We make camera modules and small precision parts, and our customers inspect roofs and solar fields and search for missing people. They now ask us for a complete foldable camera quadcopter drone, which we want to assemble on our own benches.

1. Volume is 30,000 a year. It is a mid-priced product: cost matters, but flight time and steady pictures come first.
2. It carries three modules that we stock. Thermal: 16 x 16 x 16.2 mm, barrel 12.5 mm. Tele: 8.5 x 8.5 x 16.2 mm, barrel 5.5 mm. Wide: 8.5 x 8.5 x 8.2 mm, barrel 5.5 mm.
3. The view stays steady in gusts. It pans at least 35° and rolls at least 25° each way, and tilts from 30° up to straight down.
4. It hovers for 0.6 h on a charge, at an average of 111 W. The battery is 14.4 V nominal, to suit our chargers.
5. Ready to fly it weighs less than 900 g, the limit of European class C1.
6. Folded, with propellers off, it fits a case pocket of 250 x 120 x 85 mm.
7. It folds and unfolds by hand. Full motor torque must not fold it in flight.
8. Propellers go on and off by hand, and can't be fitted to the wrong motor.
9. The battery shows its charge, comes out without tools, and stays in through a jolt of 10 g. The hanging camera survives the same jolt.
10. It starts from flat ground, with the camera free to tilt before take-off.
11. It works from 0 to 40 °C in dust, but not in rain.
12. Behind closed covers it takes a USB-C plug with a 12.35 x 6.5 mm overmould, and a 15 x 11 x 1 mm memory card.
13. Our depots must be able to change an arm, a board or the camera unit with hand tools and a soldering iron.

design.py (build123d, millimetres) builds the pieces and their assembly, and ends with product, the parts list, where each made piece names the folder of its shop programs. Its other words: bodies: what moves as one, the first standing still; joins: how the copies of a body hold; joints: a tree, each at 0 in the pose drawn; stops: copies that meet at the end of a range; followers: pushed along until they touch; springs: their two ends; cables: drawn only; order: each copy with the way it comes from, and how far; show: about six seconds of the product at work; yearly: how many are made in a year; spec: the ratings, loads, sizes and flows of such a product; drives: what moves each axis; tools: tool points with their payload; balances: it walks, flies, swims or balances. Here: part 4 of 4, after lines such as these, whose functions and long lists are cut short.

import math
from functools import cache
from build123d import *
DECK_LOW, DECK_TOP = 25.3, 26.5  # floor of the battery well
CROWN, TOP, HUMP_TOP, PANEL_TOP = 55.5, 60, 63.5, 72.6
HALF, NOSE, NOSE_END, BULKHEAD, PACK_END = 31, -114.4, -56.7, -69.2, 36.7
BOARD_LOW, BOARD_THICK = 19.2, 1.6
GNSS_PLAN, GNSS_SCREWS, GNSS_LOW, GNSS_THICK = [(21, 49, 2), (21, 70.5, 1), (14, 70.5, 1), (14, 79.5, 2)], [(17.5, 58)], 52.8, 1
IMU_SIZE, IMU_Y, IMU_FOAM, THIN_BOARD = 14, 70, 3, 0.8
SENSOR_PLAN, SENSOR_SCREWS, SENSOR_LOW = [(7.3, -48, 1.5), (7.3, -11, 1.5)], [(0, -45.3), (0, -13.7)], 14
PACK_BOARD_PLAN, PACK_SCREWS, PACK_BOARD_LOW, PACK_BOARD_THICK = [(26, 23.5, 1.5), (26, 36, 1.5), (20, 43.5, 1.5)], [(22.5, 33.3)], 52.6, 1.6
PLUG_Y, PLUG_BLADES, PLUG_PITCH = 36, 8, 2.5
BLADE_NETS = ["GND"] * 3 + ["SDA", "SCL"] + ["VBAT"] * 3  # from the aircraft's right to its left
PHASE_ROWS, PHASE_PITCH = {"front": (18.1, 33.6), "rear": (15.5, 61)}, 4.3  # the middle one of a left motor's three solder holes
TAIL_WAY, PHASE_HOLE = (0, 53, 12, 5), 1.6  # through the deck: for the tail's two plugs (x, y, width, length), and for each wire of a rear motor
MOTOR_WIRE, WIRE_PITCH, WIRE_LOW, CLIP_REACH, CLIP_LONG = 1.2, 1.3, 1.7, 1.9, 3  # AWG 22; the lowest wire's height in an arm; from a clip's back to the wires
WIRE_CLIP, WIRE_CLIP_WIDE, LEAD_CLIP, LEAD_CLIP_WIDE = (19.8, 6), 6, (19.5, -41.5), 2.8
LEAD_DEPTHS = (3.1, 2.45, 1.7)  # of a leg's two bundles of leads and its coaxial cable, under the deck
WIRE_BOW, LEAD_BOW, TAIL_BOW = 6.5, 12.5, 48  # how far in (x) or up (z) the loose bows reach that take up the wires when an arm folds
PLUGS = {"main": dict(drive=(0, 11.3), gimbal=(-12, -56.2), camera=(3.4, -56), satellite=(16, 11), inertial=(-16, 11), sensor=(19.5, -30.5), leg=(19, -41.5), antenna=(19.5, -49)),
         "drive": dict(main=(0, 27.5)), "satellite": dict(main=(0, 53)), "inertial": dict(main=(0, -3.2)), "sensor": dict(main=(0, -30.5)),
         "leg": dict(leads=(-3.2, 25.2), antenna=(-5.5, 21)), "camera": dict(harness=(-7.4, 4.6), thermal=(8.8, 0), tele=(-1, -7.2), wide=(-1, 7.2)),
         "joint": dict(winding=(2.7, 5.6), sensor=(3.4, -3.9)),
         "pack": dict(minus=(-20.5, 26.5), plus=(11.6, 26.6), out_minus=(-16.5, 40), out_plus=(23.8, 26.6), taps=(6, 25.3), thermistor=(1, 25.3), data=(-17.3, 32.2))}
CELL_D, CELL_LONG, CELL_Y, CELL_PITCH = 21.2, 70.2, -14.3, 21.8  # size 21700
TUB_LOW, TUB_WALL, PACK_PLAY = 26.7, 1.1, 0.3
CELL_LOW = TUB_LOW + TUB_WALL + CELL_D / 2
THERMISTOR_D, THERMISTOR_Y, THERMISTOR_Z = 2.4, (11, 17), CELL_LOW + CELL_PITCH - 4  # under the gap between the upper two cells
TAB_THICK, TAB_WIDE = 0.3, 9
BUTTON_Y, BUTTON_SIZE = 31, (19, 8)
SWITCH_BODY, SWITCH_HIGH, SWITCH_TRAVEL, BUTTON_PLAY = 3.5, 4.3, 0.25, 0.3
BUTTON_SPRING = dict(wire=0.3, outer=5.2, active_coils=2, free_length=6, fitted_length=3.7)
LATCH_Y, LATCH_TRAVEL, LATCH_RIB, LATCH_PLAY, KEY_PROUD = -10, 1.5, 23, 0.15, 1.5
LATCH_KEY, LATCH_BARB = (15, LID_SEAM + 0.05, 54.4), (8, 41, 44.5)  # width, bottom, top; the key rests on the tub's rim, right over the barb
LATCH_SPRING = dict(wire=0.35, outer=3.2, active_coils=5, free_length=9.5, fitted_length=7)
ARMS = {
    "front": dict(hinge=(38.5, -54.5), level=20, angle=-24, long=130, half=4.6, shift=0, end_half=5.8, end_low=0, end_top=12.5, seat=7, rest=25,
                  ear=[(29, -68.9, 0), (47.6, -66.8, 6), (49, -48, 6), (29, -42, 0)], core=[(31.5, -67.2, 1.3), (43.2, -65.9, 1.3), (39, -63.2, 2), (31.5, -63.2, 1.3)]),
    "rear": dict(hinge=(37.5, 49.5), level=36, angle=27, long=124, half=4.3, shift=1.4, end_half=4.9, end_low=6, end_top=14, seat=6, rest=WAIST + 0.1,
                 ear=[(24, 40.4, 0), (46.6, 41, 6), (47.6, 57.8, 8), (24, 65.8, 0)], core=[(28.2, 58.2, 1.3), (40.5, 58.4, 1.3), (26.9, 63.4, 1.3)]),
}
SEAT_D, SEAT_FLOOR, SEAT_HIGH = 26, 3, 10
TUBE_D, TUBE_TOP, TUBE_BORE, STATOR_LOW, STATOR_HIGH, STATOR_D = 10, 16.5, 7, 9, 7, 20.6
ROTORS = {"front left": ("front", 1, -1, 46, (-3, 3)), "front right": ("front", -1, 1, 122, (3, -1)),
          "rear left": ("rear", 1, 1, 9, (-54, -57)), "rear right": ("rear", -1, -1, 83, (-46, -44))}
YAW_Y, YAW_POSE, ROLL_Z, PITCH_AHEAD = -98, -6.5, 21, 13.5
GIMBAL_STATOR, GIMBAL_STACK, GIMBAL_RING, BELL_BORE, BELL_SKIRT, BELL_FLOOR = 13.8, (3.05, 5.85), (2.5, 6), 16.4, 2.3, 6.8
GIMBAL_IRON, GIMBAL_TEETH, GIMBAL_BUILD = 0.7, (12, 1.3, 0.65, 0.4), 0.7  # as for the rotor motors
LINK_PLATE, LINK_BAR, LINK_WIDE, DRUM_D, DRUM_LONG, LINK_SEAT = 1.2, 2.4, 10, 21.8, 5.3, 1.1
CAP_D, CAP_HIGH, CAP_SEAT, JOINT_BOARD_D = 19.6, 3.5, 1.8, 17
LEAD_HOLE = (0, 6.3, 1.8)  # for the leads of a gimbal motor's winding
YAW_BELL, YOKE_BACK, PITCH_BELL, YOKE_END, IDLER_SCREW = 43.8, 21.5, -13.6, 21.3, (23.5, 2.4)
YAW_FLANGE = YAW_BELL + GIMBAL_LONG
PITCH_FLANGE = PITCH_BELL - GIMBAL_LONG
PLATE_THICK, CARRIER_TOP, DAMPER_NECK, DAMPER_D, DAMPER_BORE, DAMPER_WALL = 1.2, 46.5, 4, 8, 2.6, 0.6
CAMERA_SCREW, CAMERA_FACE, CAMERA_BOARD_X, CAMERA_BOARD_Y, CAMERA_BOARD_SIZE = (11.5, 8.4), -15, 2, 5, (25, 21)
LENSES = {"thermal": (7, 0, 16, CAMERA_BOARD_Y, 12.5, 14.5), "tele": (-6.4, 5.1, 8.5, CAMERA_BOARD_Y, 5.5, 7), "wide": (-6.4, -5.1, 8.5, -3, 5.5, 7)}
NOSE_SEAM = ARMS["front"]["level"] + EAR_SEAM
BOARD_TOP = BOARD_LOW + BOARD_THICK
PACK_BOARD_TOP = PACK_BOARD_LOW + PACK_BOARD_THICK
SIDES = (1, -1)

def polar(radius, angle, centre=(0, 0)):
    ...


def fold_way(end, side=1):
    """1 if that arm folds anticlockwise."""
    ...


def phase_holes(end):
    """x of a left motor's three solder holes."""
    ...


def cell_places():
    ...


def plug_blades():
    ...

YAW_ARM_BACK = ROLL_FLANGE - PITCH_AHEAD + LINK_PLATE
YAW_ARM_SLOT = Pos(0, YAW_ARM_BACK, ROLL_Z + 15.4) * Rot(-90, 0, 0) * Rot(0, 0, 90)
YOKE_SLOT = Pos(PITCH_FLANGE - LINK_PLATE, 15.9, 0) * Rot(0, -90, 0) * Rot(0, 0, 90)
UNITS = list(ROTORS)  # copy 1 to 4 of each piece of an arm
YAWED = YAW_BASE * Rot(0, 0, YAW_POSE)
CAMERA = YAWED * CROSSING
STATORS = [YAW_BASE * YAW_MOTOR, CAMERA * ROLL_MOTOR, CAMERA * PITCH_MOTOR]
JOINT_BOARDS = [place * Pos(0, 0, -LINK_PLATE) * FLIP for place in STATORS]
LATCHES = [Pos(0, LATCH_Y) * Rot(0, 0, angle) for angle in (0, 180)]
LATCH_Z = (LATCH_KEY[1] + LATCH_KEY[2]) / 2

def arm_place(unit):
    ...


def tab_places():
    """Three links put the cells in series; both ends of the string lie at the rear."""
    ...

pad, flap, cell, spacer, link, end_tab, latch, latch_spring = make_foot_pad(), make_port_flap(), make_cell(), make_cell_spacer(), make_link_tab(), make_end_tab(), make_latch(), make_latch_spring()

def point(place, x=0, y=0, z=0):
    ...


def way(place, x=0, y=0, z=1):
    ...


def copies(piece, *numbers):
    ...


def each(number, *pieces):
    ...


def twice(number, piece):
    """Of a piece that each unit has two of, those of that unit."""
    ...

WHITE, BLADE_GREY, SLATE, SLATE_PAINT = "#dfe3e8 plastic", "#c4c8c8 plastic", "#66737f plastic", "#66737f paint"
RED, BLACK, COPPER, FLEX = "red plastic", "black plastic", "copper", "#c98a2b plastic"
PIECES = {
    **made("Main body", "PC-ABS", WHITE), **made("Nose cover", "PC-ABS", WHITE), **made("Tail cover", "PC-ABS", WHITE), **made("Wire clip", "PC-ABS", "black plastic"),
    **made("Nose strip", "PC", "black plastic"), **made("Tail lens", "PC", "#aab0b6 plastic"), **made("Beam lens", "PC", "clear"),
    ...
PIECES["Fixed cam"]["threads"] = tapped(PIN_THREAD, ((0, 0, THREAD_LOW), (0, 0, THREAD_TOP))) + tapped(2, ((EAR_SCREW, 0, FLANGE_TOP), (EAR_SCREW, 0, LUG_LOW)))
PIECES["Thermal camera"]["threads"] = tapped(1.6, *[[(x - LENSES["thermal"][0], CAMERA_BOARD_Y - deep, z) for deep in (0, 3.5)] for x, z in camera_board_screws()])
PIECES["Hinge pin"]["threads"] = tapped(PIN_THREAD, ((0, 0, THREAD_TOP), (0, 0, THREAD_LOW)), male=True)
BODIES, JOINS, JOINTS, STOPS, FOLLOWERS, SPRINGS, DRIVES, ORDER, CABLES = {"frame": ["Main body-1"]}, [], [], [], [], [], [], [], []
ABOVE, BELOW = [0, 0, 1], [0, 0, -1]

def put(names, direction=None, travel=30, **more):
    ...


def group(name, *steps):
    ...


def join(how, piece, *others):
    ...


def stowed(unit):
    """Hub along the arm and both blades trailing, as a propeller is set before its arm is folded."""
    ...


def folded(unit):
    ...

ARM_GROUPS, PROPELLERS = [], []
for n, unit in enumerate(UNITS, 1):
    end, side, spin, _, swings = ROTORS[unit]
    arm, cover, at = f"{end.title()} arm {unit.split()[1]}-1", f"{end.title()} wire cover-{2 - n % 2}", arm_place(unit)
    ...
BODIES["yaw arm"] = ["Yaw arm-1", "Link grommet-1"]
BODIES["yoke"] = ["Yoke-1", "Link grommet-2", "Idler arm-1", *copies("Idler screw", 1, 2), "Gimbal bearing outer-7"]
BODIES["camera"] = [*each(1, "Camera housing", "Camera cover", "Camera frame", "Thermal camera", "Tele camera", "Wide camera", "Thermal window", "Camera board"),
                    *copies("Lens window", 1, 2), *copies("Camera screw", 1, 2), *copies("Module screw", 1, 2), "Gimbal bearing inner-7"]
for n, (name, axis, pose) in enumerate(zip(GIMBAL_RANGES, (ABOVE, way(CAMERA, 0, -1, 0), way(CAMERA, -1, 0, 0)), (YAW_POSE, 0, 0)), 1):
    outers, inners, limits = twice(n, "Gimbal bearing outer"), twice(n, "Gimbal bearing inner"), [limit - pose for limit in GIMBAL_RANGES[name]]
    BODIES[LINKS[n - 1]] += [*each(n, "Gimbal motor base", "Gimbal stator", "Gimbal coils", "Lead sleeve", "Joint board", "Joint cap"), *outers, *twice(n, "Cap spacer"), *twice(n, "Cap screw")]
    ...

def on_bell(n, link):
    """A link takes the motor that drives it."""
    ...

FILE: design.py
def on_base(n, load):
    """A link takes the next one by that one's motor, then the joint's board and cap."""
    back = way(STATORS[n - 1], z=-1)
    board = group(f"joint board {n}", put(f"Joint board-{n}"), put(twice(n, "Cap spacer"), back))
    return [put(load, way(STATORS[n - 1])), put(board, back), put(f"Joint cap-{n}", back), put(twice(n, "Cap screw"), back)]


SIDEWAYS, AHEAD, BEHIND = way(CAMERA, 1, 0, 0), way(CAMERA, 0, -1, 0), way(CAMERA, 0, 1, 0)
INTO_CAMERA, MODULES = [[1.3 * v for v in BEHIND], [40 * v for v in SIDEWAYS]], each(1, "Thermal camera", "Tele camera", "Wide camera")
join("glue", "Camera housing-1", *each(1, "Camera frame", "Thermal window"), *copies("Lens window", 1, 2))
join("glue", "Camera frame-1", *MODULES)
join("glue", "Idler arm-1", "Gimbal bearing outer-7")  # both rings set while the pitch motor holds the camera true
join("glue", "Camera cover-1", "Gimbal bearing inner-7")
join("glue", "Yaw arm-1", "Link grommet-1")
join("glue", "Yoke-1", "Link grommet-2")
for damper_copy in copies("Damper", 1, 2, 3, 4):
    join("snap", damper_copy, "Gimbal carrier-1", "Gimbal plate-1")
OPTICS_GROUP = group("optics", put("Camera frame-1"), put(MODULES, BEHIND), put("Camera board-1", BEHIND), put(copies("Module screw", 1, 2), BEHIND))
CAMERA_GROUP = group("camera", *on_bell(3, "Camera housing-1"), put(OPTICS_GROUP, path=INTO_CAMERA),
                     put(["Thermal window-1", *copies("Lens window", 1, 2)], AHEAD), put("Camera cover-1", SIDEWAYS), put(copies("Camera screw", 1, 2), SIDEWAYS))
IDLER_GROUP = group("idler", put("Idler arm-1"), put(each(7, "Gimbal bearing outer", "Gimbal bearing inner"), way(CAMERA, -1, 0, 0)))
YOKE_GROUP = group("yoke", *on_bell(2, "Yoke-1"), put("Link grommet-2", way(CAMERA * YOKE_SLOT)), *on_base(3, CAMERA_GROUP), put(IDLER_GROUP, SIDEWAYS), put(copies("Idler screw", 1, 2), SIDEWAYS))
YAW_GROUP = group("yaw arm", *on_bell(1, "Yaw arm-1"), put("Link grommet-1", way(YAWED * YAW_ARM_SLOT)), *on_base(2, YOKE_GROUP))
GIMBAL_GROUP = group("gimbal", put("Gimbal carrier-1"), put(copies("Damper", 1, 2, 3, 4), ABOVE), put("Gimbal plate-1", ABOVE), *on_base(1, YAW_GROUP))

# ---------------------------------------------------------------- battery
CELLS, TABS = copies("Cell", 1, 2, 3, 4), {"Link tab-1": (1, 2), "Link tab-2": (3, 4), "Link tab-3": (1, 3), "End tab-1": (2,), "End tab-2": (4,)}
BODIES["battery"] = [*each(1, "Pack tub", "Pack lid", "Pack board", "Switch body", "Button spring", "Light guide", "Blade socket", "Cell thermistor"), *CELLS, *TABS,
                     *[name for piece in ("Cell spacer", "Pack screw", "Latch spring") for name in copies(piece, 1, 2)]]
BODIES["button"], BODIES["plunger"], BUTTON_TRAVEL = ["Button-1"], ["Switch plunger-1"], BUTTON_PLAY + SWITCH_TRAVEL
JOINTS += [{"name": "battery", "type": "slide", "on": "frame", "moves": "battery", "at": [0, LATCH_Y, LATCH_BARB[1]], "axis": ABOVE, "range": [0, 40], "comes_out": True, "holds_by": ["Latch-1", "Main body-1"],
            "after": {"latch 1": LATCH_TRAVEL, "latch 2": LATCH_TRAVEL}},
           {"name": "button", "type": "slide", "on": "battery", "moves": "button", "at": [0, BUTTON_Y, HUMP_TOP - 0.6], "axis": BELOW, "range": [0, BUTTON_TRAVEL]},
           {"name": "plunger", "type": "slide", "on": "battery", "moves": "plunger", "at": [0, BUTTON_Y, PACK_BOARD_TOP + SWITCH_BODY], "axis": BELOW, "range": [0, SWITCH_TRAVEL],
            "holds_by": each(1, "Switch plunger", "Switch body")}]
FOLLOWERS.append({"joint": "plunger", "between": each(1, "Switch plunger", "Button"), "toward": -1})
SPRINGS.append({"copy": "Button spring-1", "from": ["battery", [0, BUTTON_Y, PACK_BOARD_TOP + SWITCH_BODY]], "to": ["button", [0, BUTTON_Y, PACK_BOARD_TOP + SWITCH_BODY + BUTTON_SPRING["fitted_length"]]]})
STOPS += [{"joint": "battery", "at": 0, "between": ["Pack tub-1", "Main body-1"]}, {"joint": "button", "at": 0, "between": ["Button-1", "Pack lid-1"]},
          {"joint": "plunger", "at": SWITCH_TRAVEL, "between": each(1, "Switch plunger", "Switch body")}]
for n, place in enumerate(LATCHES, 1):
    BODIES[f"latch {n}"] = [f"Latch-{n}"]
    JOINTS.append({"name": f"latch {n}", "type": "slide", "on": "battery", "moves": f"latch {n}", "at": point(place, HALF - 1, 0, LATCH_Z), "axis": way(place, -1, 0, 0), "range": [0, LATCH_TRAVEL]})
    STOPS += [{"joint": f"latch {n}", "at": at, "between": [f"Latch-{n}", half]} for at, half in ((0, "Pack tub-1"), (LATCH_TRAVEL, "Pack lid-1"))]
    SPRINGS.append({"copy": f"Latch spring-{n}", "from": ["battery", point(place, LATCH_RIB, 0, LATCH_Z)], "to": [f"latch {n}", point(place, LATCH_RIB + LATCH_SPRING["fitted_length"], 0, LATCH_Z)]})
for tab, numbers in TABS.items():  # laser welded; a paper ring on each plus end keeps the tab off the can and isn't drawn
    join("weld", tab, *copies("Cell", *numbers))
for n in (1, 2):
    join("glue", f"Cell spacer-{n}", *CELLS)
join("glue", "Cell thermistor-1", *CELLS[2:])
join("glue", "Pack tub-1", *CELLS[:2], "Blade socket-1")
join("weld", "Pack tub-1", "Pack lid-1")  # ultrasonically; drawn with the ridge on the rim melted down
join("glue", "Pack lid-1", "Light guide-1")
join("solder", "Pack board-1", "Switch body-1")
CELL_GROUP = group("cells", put(copies("Cell spacer", 1, 2)), *[put(name, [math.copysign(1, x), 0, 1 if z > CELL_LOW else -1]) for name, (x, z) in zip(CELLS, cell_places())],
                   put(list(TABS)[:2], [0, -1, 0]), put(list(TABS)[2:], [0, 1, 0]), put("Cell thermistor-1", [0, 1, 0]))
LID_GROUP = group("lid", put("Pack lid-1"), put(each(1, "Button", "Light guide"), BELOW), put("Button spring-1", BELOW),
                  *[put(group(f"latch {n}", put(f"Latch-{n}"), put(f"Latch spring-{n}", way(place, -1, 0, 0))), BELOW) for n, place in enumerate(LATCHES, 1)])
# all eleven leads are soldered on the board's open top, the cells' plus lead last; no lead goes to the lid
PACK_GROUP = group("battery", put("Pack tub-1"), put("Blade socket-1", ABOVE), put(CELL_GROUP, ABOVE),
                   put(group("pack board", put("Pack board-1"), put(each(1, "Switch body", "Switch plunger"), ABOVE)), ABOVE), put(copies("Pack screw", 1, 2), ABOVE), put(LID_GROUP, ABOVE))

# ---------------------------------------------------------------- fuselage
join("glue", "Nose cover-1", "Nose strip-1")
join("glue", "Main body-1", "Tail lens-1", "Inertial foam-1", *copies("Wire clip", 1, 2), *copies("Lead clip", 1, 2))
join("snap", "Main body-1", *copies("Port flap", 1, 2))
join("glue", "Inertial foam-1", "Inertial board-1")
join("glue", "Belly plate-1", *copies("Sensor window", 1, 2), *copies("Beam lens", 1, 2), *each(1, "Processor pad", "Drive pad"), *copies("Foot pad", 1, 2, 3, 4))  # the thermal pads hold by their own tack
for board, part in (("Main board", "Processor"), ("Drive board", "Blade header"), ("Satellite board", "Patch antenna"), ("Sensor board", "Flow camera")):
    join("solder", f"{board}-1", f"{part}-1")
FOUR = (1, 2, 3, 4)
# the leads of arms and tail hang in the open belly before the boards go in; every plug is pushed home, and every motor wire soldered, from below
AIRCRAFT = group(
    "aircraft", put("Main body-1"), put([*copies("Wire clip", 1, 2), *copies("Lead clip", 1, 2)], BELOW), *ARM_GROUPS,
    put(copies("Hinge spring", *FOUR), ABOVE), put(copies("Sliding cam", *FOUR), ABOVE), put(copies("Fixed cam", *FOUR), ABOVE), put(copies("Hinge pin", *FOUR), BELOW),
    put("Inertial foam-1", ABOVE, 40), put("Inertial board-1", ABOVE, 40), put("Tail lens-1", ABOVE),
    put(group("tail", put("Tail cover-1"), put(group("satellite", put("Satellite board-1"), put("Patch antenna-1", ABOVE)), BELOW), put(copies("Satellite screw", 1, 2), BELOW)), ABOVE),
    put(group("nose", put("Nose cover-1"), put("Nose strip-1", [0, -1, 0])), ABOVE),
    put([*copies("Tail screw", 1, 2), *copies("Ear screw", *FOUR)], ABOVE), put(copies("Nose screw", 1, 2), BELOW),
    put(group("drive board", put("Drive board-1"), put("Blade header-1", ABOVE)), BELOW), put(group("main board", put("Main board-1"), put("Processor-1", BELOW)), BELOW),
    put(copies("Board screw", *range(1, 9)), BELOW), put(GIMBAL_GROUP, BELOW, 60), put(copies("Carrier screw", *FOUR), BELOW, 50),
    *[put(f"Port flap-{n}", path=[[4 * side, 0, 0], [0, 0, -3], [30 * side, 0, 0]]) for n, side in enumerate(SIDES, 1)],  # the tether goes up into its notch, then the plug is pushed home
    put(group("belly", put("Belly plate-1"), put([*copies("Sensor window", 1, 2), *copies("Beam lens", 1, 2)], ABOVE),
              put(group("sensors", put("Sensor board-1"), put("Flow camera-1", BELOW)), ABOVE), put(copies("Sensor screw", 1, 2), ABOVE),
              put(each(1, "Processor pad", "Drive pad"), ABOVE), put(copies("Foot pad", *FOUR), BELOW)), BELOW),
    put(copies("Belly screw", *FOUR), BELOW))
ORDER += [put(PACK_GROUP), put(AIRCRAFT, BELOW, 50, aside={f"Latch-{n}": [-side * LATCH_TRAVEL, 0, 0] for n, side in enumerate(SIDES, 1)}), *PROPELLERS]

# ---------------------------------------------------------------- cables
# Rails
#   battery, 12 to 16.8 V, 28 A at most (four motors at 9 A and three quarters duty): four cells, the pack board's 40 A fuse, shunt and switches, the blades, the drive board
#   main board, 3.9 A at most on an empty pack: a 5 A fuse on the drive board, then twelve ways of the ribbon out and twelve back, 0.5 A each
#   gimbal, 2.4 A at most: a 2.5 A fuse of its own on the main board, so that a fault there leaves the flight controller fed
#   5 V, 2 A: a converter on the main board, for the radio, the legs and the expansion port
#   3.3 V, 2 A: a converter on the main board, for the processor, the controllers, the cameras and the other sensors; the drive, pack and leg boards make their own
# Loads and inputs
#   four rotor motors, 9 A peak each: a three-phase bridge each on the drive board, with an interlocked gate driver, commutated by back-EMF; three AWG 22 wires through the arm
#   three gimbal motors, 0.8 A peak each, pulsed down to 12 V: an MP6536 each on the main board; a seven-wire loom through the hollow shafts to the joint board and its angle sensor.
#   three cameras and the gimbal's motion sensor: the camera board; the finished 22-way micro-coaxial harness through all three shafts; its lanes go to the processor,
#     which has the card, the USB port and the radio
#   inertial board: serial bus, 6 ways; satellite receiver and tail lamp: 5 ways; flow camera, ranger and landing lamps: a 10-way ribbon
#   an antenna, a lamp and a compass in each leg, far from the battery's leads: a coaxial cable and five leads through each front arm
#   battery data: two blades, each behind a blocking switch on the pack board; the cells' temperature: a thermistor bonded between them, two leads to the pack board's monitor
BEND, PACK_WIRE = 3.2, 2.2  # radius in diameters; AWG 14


def run(body, place, d, *corners):
    """Points and directions of a cable that is fast to one body, with a bend at each corner."""
    corners = [Vector(point(place, *corner)) for corner in corners]
    ways = [(b - a).normalized() for a, b in zip(corners, corners[1:])]
    stations = [(corners[0], ways[0])]
    for corner, before, after in zip(corners[1:], ways, ways[1:]):
        reach = max(BEND * d * math.tan(math.radians(before.get_angle(after)) / 2), d)
        stations += [(corner - before * reach, before), (corner + after * reach, after)]
    stations.append((corners[-1], ways[-1]))
    return [[body, [round(v, 2) for v in at], [round(v, 3) for v in heading]] for at, heading in stations]


def cable(d, finish, *runs):
    """Each run: body, place, corners. Between two runs the cable hangs free."""
    CABLES.append({"d": d, "finish": finish, "through": [station for body, place, *corners in runs for station in run(body, place, d, *corners)]})


def round_barrel(end, fold, x, y, z):
    """Out of the arm's root and part of the way round the hinge."""
    corner = (x, x - 2.2)
    u, v = polar(4 if end == "front" else 8, 163, corner)
    return (x, fold * y, z), (x, fold * corner[1], z), (u, fold * v, z)


# An arm's wires slide in their window: folding pushes about 20 mm of each into the body, where it swells a loose bow ahead of the first clip or hole.
WORLD, UNDER_DECK, AT_SOCKET = Location(), DECK_LOW - MOTOR_WIRE / 2, BOARD_LOW - 1.5
for unit in UNITS:
    end, side = ROTORS[unit][:2]
    arm, fold, body, at = ARMS[end], fold_way(end, side), f"{unit} arm", arm_place(unit)
    long, level, shift, row = arm["long"], arm["level"], side * arm["shift"], PHASE_ROWS[end][1]
    mirrored = lambda *corners: [(side * x, y, z) for x, y, z in corners]
    for k, hole in enumerate(phase_holes(end)):
        y, z, lane = (k - 1) * WIRE_PITCH, WIRE_LOW + k * WIRE_PITCH, -0.5 if end == "front" else -1.5
        in_arm = [(long - 8.3, y, arm["seat"] + SEAT_FLOOR + STATOR_LOW - 0.9), (long - 8.3, y + shift / 2, 8.6), (long - 20, y + shift, 8.6), (long - 36, y + shift, 8.6), (long - 52, fold * lane, z)]
        if end == "front":
            bow = [(23.5, -45.2, level + z), (15.5, y - 45.2, UNDER_DECK - 0.3), (WIRE_BOW + y, y - 45.2, UNDER_DECK - 0.3), (WIRE_BOW + y, -22, UNDER_DECK - 0.3)]
            clipped = [(WIRE_CLIP[0] + y, along_wall, DECK_LOW - CLIP_REACH) for along_wall in (WIRE_CLIP[1] - 8, row - 11)]
            in_body = mirrored((27, -45.2, level + z), *bow, *clipped, (hole, row - 5.5, UNDER_DECK), (hole, row, UNDER_DECK), (hole, row, BOARD_TOP))
        else:
            in_body = mirrored((28.5, 44.9, level + z), (25.2, 47.9 + k, level + z), (hole, row, TAIL_BOW + k), (hole, row, BOARD_TOP))
        cable(MOTOR_WIRE, WHITE, (body, at, *in_arm, *round_barrel(end, fold, 9.9, lane, z)), ("frame", WORLD, *in_body))
    if end == "front":
        (x, z), (u, v), face = PLUGS["leg"]["leads"], PLUGS["leg"]["antenna"], -THIN_BOARD / 2 - 0.4
        (plug_x, plug_y), (coax_x, coax_y) = PLUGS["main"]["leg"], PLUGS["main"]["antenna"]
        leads = [(0.6, 1.6 + 0.7 * k, [(long + x + 1.5 * pole, face, z - level), (long + x - 4, face - 0.9, z - level + 0.7 * k)],
                  [(26, plug_y + pole, DECK_LOW - LEAD_DEPTHS[k]), (26, plug_y + pole, AT_SOCKET), (plug_x + 2.6, plug_y + pole, AT_SOCKET)]) for k, pole in enumerate((-1, 1))]
        leads.append((0.8, 3.2, [(long + u, face, v - level), (long + u, face, 4.2)],
                      [(27.4, plug_y, DECK_LOW - LEAD_DEPTHS[2]), (27.4, plug_y, AT_SOCKET - 0.3), (25, coax_y, AT_SOCKET - 0.3), (coax_x, coax_y, AT_SOCKET - 0.3)]))
        for (d, z, start, finish), depth in zip(leads, LEAD_DEPTHS):
            bow = [(24, -48.5, level + z), (LEAD_BOW, -48.5, level + z - 0.2), (LEAD_BOW, LEAD_CLIP[1], level + z - 0.2)]
            clipped = [(LEAD_CLIP[0] + way_on, LEAD_CLIP[1], DECK_LOW - depth) for way_on in (-2.8, 2.6)]
            in_arm = [*start, (long - 15, start[-1][1], start[-1][2]), (long - 32, -2.2 * fold, z)]
            cable(d, WHITE, (body, at, *in_arm, *round_barrel(end, fold, 8.65, -2.2, z)), ("frame", WORLD, *mirrored((28.6, -47.5, level + z), *bow, *clipped, *finish)))

# between the boards
way_y, plugs = TAIL_WAY[1] + 0.5, PLUGS["main"]


def to_main_board(plug, *start):
    """Supply and return with the signals, in two twisted bundles: down through the deck, past the blade header and down the main board's notch."""
    (x, y), z = plugs[plug], DECK_LOW - 2.1
    side = -math.copysign(1, x)
    corners = [*start, (side * 2.5, way_y, z), (side * 12.4, PLUG_Y + 7, z), (side * 12.4, PLUG_Y - 9, z), (-x, y + 12, z), (-x, y + 7.6, z), (-x, y + 7.6, AT_SOCKET), (-x, y + 2.6, AT_SOCKET)]
    for off, finish in ((0.4, RED), (-0.4, BLACK)):
        cable(0.8, finish, ("frame", WORLD, *[(u + off, v, w) for u, v, w in corners]))


x, y = PLUGS["satellite"]["main"]
to_main_board("satellite", (x, y, GNSS_LOW - 2.9), (x, y, 44), (-2.5, way_y, 36))
y, z = IMU_Y + PLUGS["inertial"]["main"][1] - 2.5, DECK_TOP + IMU_FOAM + THIN_BOARD + 1.5
to_main_board("inertial", (0, y, z), (2.5, way_y, z + 0.3))
a, b, (x, y), low, z = plugs["drive"][1], PLUGS["drive"]["main"][1], plugs["sensor"], SENSOR_LOW + THIN_BOARD + 1, BOARD_LOW - 1
for off in (-1, 0, 1):
    cable(0.3, WHITE, ("frame", WORLD, *[(7 * off, v, w) for v, w in ((a + 2, z), (a + 5, z), ((a + b) / 2, z - 2), (b - 5, z), (b - 2, z))]))
    cable(0.3, WHITE, ("frame", WORLD, *[(u, y + 2 * off, w) for u, w in ((-2, low), (-6.5, low), (6.5 - x, z), (2 - x, z))]))

IN_CAP, LOOM, PITCH_CAP = 1.7, 0.5, PITCH_FLANGE - LINK_PLATE


def gimbal_runs(off, *start):
    """From the main board through the bulkhead's notch and up between its ribs to the yaw shaft, along the yaw arm, along the yoke, and into the camera."""
    rise, top, back, under, (x, y) = BULKHEAD - 1, YAW_FLANGE + PLATE_THICK + IN_CAP, YAW_ARM_BACK + IN_CAP, YAW_BELL - LINK_BAR - 1.1, PLUGS["camera"]["harness"]
    return [["frame", WORLD, *start, (off, rise, start[-1][2]), (off, rise, NOSE_SEAM + 2), (off, rise - 3, top), (off, YAW_Y, top), (off, YAW_Y, YAW_FLANGE - 2)],
            ["yaw arm", YAWED, (off, 0, YAW_BELL + 1), (off, 0, under), (off, 9, under), (off, back, ROLL_Z + 14.5), (off, back, ROLL_Z), (off, back - 5, ROLL_Z)],
            ["yoke", CAMERA, (0, YOKE_BACK + 3.5, off), (0, YOKE_BACK - 1.2, off), (-17, YOKE_BACK - 1.3, off), (PITCH_CAP - IN_CAP, 14, off), (PITCH_CAP - IN_CAP, 0, off), (PITCH_CAP + 3.5, 0, off)],
            ["camera", CAMERA, (PITCH_BELL - 1.5, 0, off), (x + CAMERA_BOARD_X + off, 0, off), (x + CAMERA_BOARD_X + off, CAMERA_BOARD_Y - 1.3, -y)]]


x, y = plugs["camera"]
for off in (0.35, -0.35):
    cable(0.7, BLACK, *gimbal_runs(off, (off - x, y - 1.3, BOARD_LOW - 0.8), (off - x, y - 4, BOARD_LOW - 0.8), (off, BULKHEAD + 4, BOARD_LOW - 0.9)))
plug_x, plug_y = plugs["gimbal"]
(u, v), (x, y), pad = PLUGS["joint"]["winding"], PLUGS["joint"]["sensor"], THIN_BOARD + LOOM / 2
for n, (board, off) in enumerate(zip(JOINT_BOARDS, (1.45, 0.95, -0.95))):
    *before, (body, place, *corners) = gimbal_runs(off, (4 * n - 4 - plug_x, plug_y - 2.6, AT_SOCKET), (4 * n - 4 - plug_x, plug_y - 6.6 - 0.6 * n, AT_SOCKET), (off, plug_y - 6.6 - 0.6 * n, AT_SOCKET - 0.4))[:n + 1]
    hand = math.copysign(1, point(board.inverse() * place, *corners[-1])[0])
    landing = [point(place.inverse() * board, *corner) for corner in ((hand * abs(off), CAP_D / 2 - 2, IN_CAP), (hand * u, v, pad))]
    cable(LOOM, BLACK, *before, (body, place, *corners[:-2], *landing))
    cable(0.4, BLACK, (body, board, (hand * u, v, pad + 0.4), (hand * u, y + 1.5, pad), (hand * x, y, pad)))
    for side, to in ((-1, (-u, v)), (0, (0, v - 1.7)), (1, (u, v))):
        lead = (0.4 * side, LEAD_HOLE[1] - 0.3)
        cable(0.2, COPPER, (body, board, (*lead, -LINK_PLATE - GIMBAL_STACK[0] + GIMBAL_BUILD), (*lead, THIN_BOARD + 0.15), (*to, THIN_BOARD + 0.15)))
behind, edge = CAMERA_BOARD_Y + THIN_BOARD + 0.6, CAMERA_BOARD_SIZE[1] / 2 + 0.6
x = CAMERA_BOARD_X + CAMERA_BOARD_SIZE[0] / 2 + 0.65
cable(0.2, FLEX, ("camera", CAMERA, (x, 0, 0), (x, behind, 0), (CAMERA_BOARD_X + PLUGS["camera"]["thermal"][0] + 2, behind, 0)))
for kind, side in zip(("tele", "wide"), SIDES):
    (u, z, size, *_), (x, y) = LENSES[kind], PLUGS["camera"][kind]
    x += CAMERA_BOARD_X
    cable(0.2, FLEX, ("camera", CAMERA, (u + 2, -5, z + side * (size / 2 + 0.1)), (x, CAMERA_BOARD_Y - 1.5, side * edge), (x, behind, side * edge), (x, behind, 2 * side - y)))

# in the battery
plugs, (links, (minus, plus)) = PLUGS["pack"], tab_places()
on_tab, blades_x, socket_top, core = lambda tab: point(tab, z=-PACK_WIRE / 2), plug_blades(), TUB_LOW + TUB_WALL + 7, CELL_LOW + CELL_PITCH / 2
cable(PACK_WIRE, BLACK, ("battery", WORLD, on_tab(minus), (*plugs["minus"], CELL_LOW), (*plugs["minus"], PACK_BOARD_LOW)))
cable(PACK_WIRE, RED, ("battery", WORLD, on_tab(plus), point(plus, 11, 0, -1.5), (*plugs["plus"], PACK_BOARD_TOP + PACK_WIRE / 2)))
for name, finish, x in (("out_minus", BLACK, blades_x[1]), ("out_plus", RED, blades_x[-2])):
    cable(PACK_WIRE, finish, ("battery", WORLD, (*plugs[name], PACK_BOARD_LOW), (*plugs[name], PACK_BOARD_LOW - 5), (x, PLUG_Y, socket_top + 5), (x, PLUG_Y, socket_top)))
(x, y), (u, v) = plugs["taps"], plugs["data"]
for side, link, blade in zip((-1, 1), links, [blades_x[BLADE_NETS.index(net)] for net in ("SDA", "SCL")]):
    (_, front, z), lane = point(link, z=TAB_THICK + 0.25), core + side * 1.2
    cable(0.5, WHITE, ("battery", WORLD, (0, front, z), (0, front, lane), (0, y - 3.3, lane), (x + 2 * side, y, lane), (x + 2 * side, y, PACK_BOARD_LOW)))
    cable(0.5, WHITE, ("battery", WORLD, (u + side, v, PACK_BOARD_LOW), (u + side, v, 49 + side), (blade, v + 1, 44 + side), (blade, PLUG_Y, 40), (blade, PLUG_Y, socket_top)))
cable(0.5, WHITE, ("battery", WORLD, point(links[2], -5, 0, -0.25), (x, y, core - 1), (x, y, PACK_BOARD_LOW)))
x, y = plugs["thermistor"]
for side in SIDES:
    cable(0.4, BLACK, ("battery", WORLD, *[(side * 0.3, THERMISTOR_Y[1] + along, THERMISTOR_Z) for along in (0, 4)], (x + side, y, THERMISTOR_Z), (x + side, y, PACK_BOARD_TOP)))

product = {
    "name": "Folding camera quadcopter",
    "yearly": 30000,
    "pieces": PIECES, "bodies": BODIES, "joins": JOINS, "joints": JOINTS, "stops": STOPS, "followers": FOLLOWERS, "springs": SPRINGS, "drives": DRIVES,
    "tools": [{"on": "Camera housing-1", "at": point(CAMERA, 0, CAMERA_FACE), "payload_kg": 0}],
    "balances": True,
    "cables": CABLES, "order": ORDER,
    "show": [
        {"move": {"button": BUTTON_TRAVEL}, "seconds": 0.3},
        {"move": {"button": 0, **{f"{unit} blade {k + 1}": -ROTORS[unit][4][k] for unit in UNITS for k in (0, 1)}, **{f"{unit} rotor": 360 for unit in UNITS}}, "seconds": 0.9},
        {"move": {"yaw": 40, "pitch": -90, **{f"{unit} rotor": 1440 for unit in UNITS}}, "seconds": 1.2, "steady": True},
        {"move": {"yaw": -25, "roll": 20, "pitch": 10, **{f"{unit} rotor": 2520 for unit in UNITS}}, "seconds": 1.2, "steady": True},
        {"move": {"yaw": 0, "roll": 0, "pitch": 0, **{name: value + 2880 * name.endswith("rotor") for unit in UNITS for name, value in stowed(unit).items()}}, "seconds": 0.8},
        {"move": {f"{unit} fold": folded(unit) for unit in UNITS[2:]}, "seconds": 0.8},
        {"move": {f"{unit} fold": folded(unit) for unit in UNITS[:2]}, "seconds": 0.8},
        {"move": {f"{unit} rotor": stowed(unit)[f"{unit} rotor"] + 2880 + spin * side * (55 if end == "front" else 80) for unit, (end, side, spin, *_) in ROTORS.items()}, "seconds": 0.5}],
    "spec": {"grams": 837, "volts": 14.4, "watts": 111, "run_hours": 0.6},
}
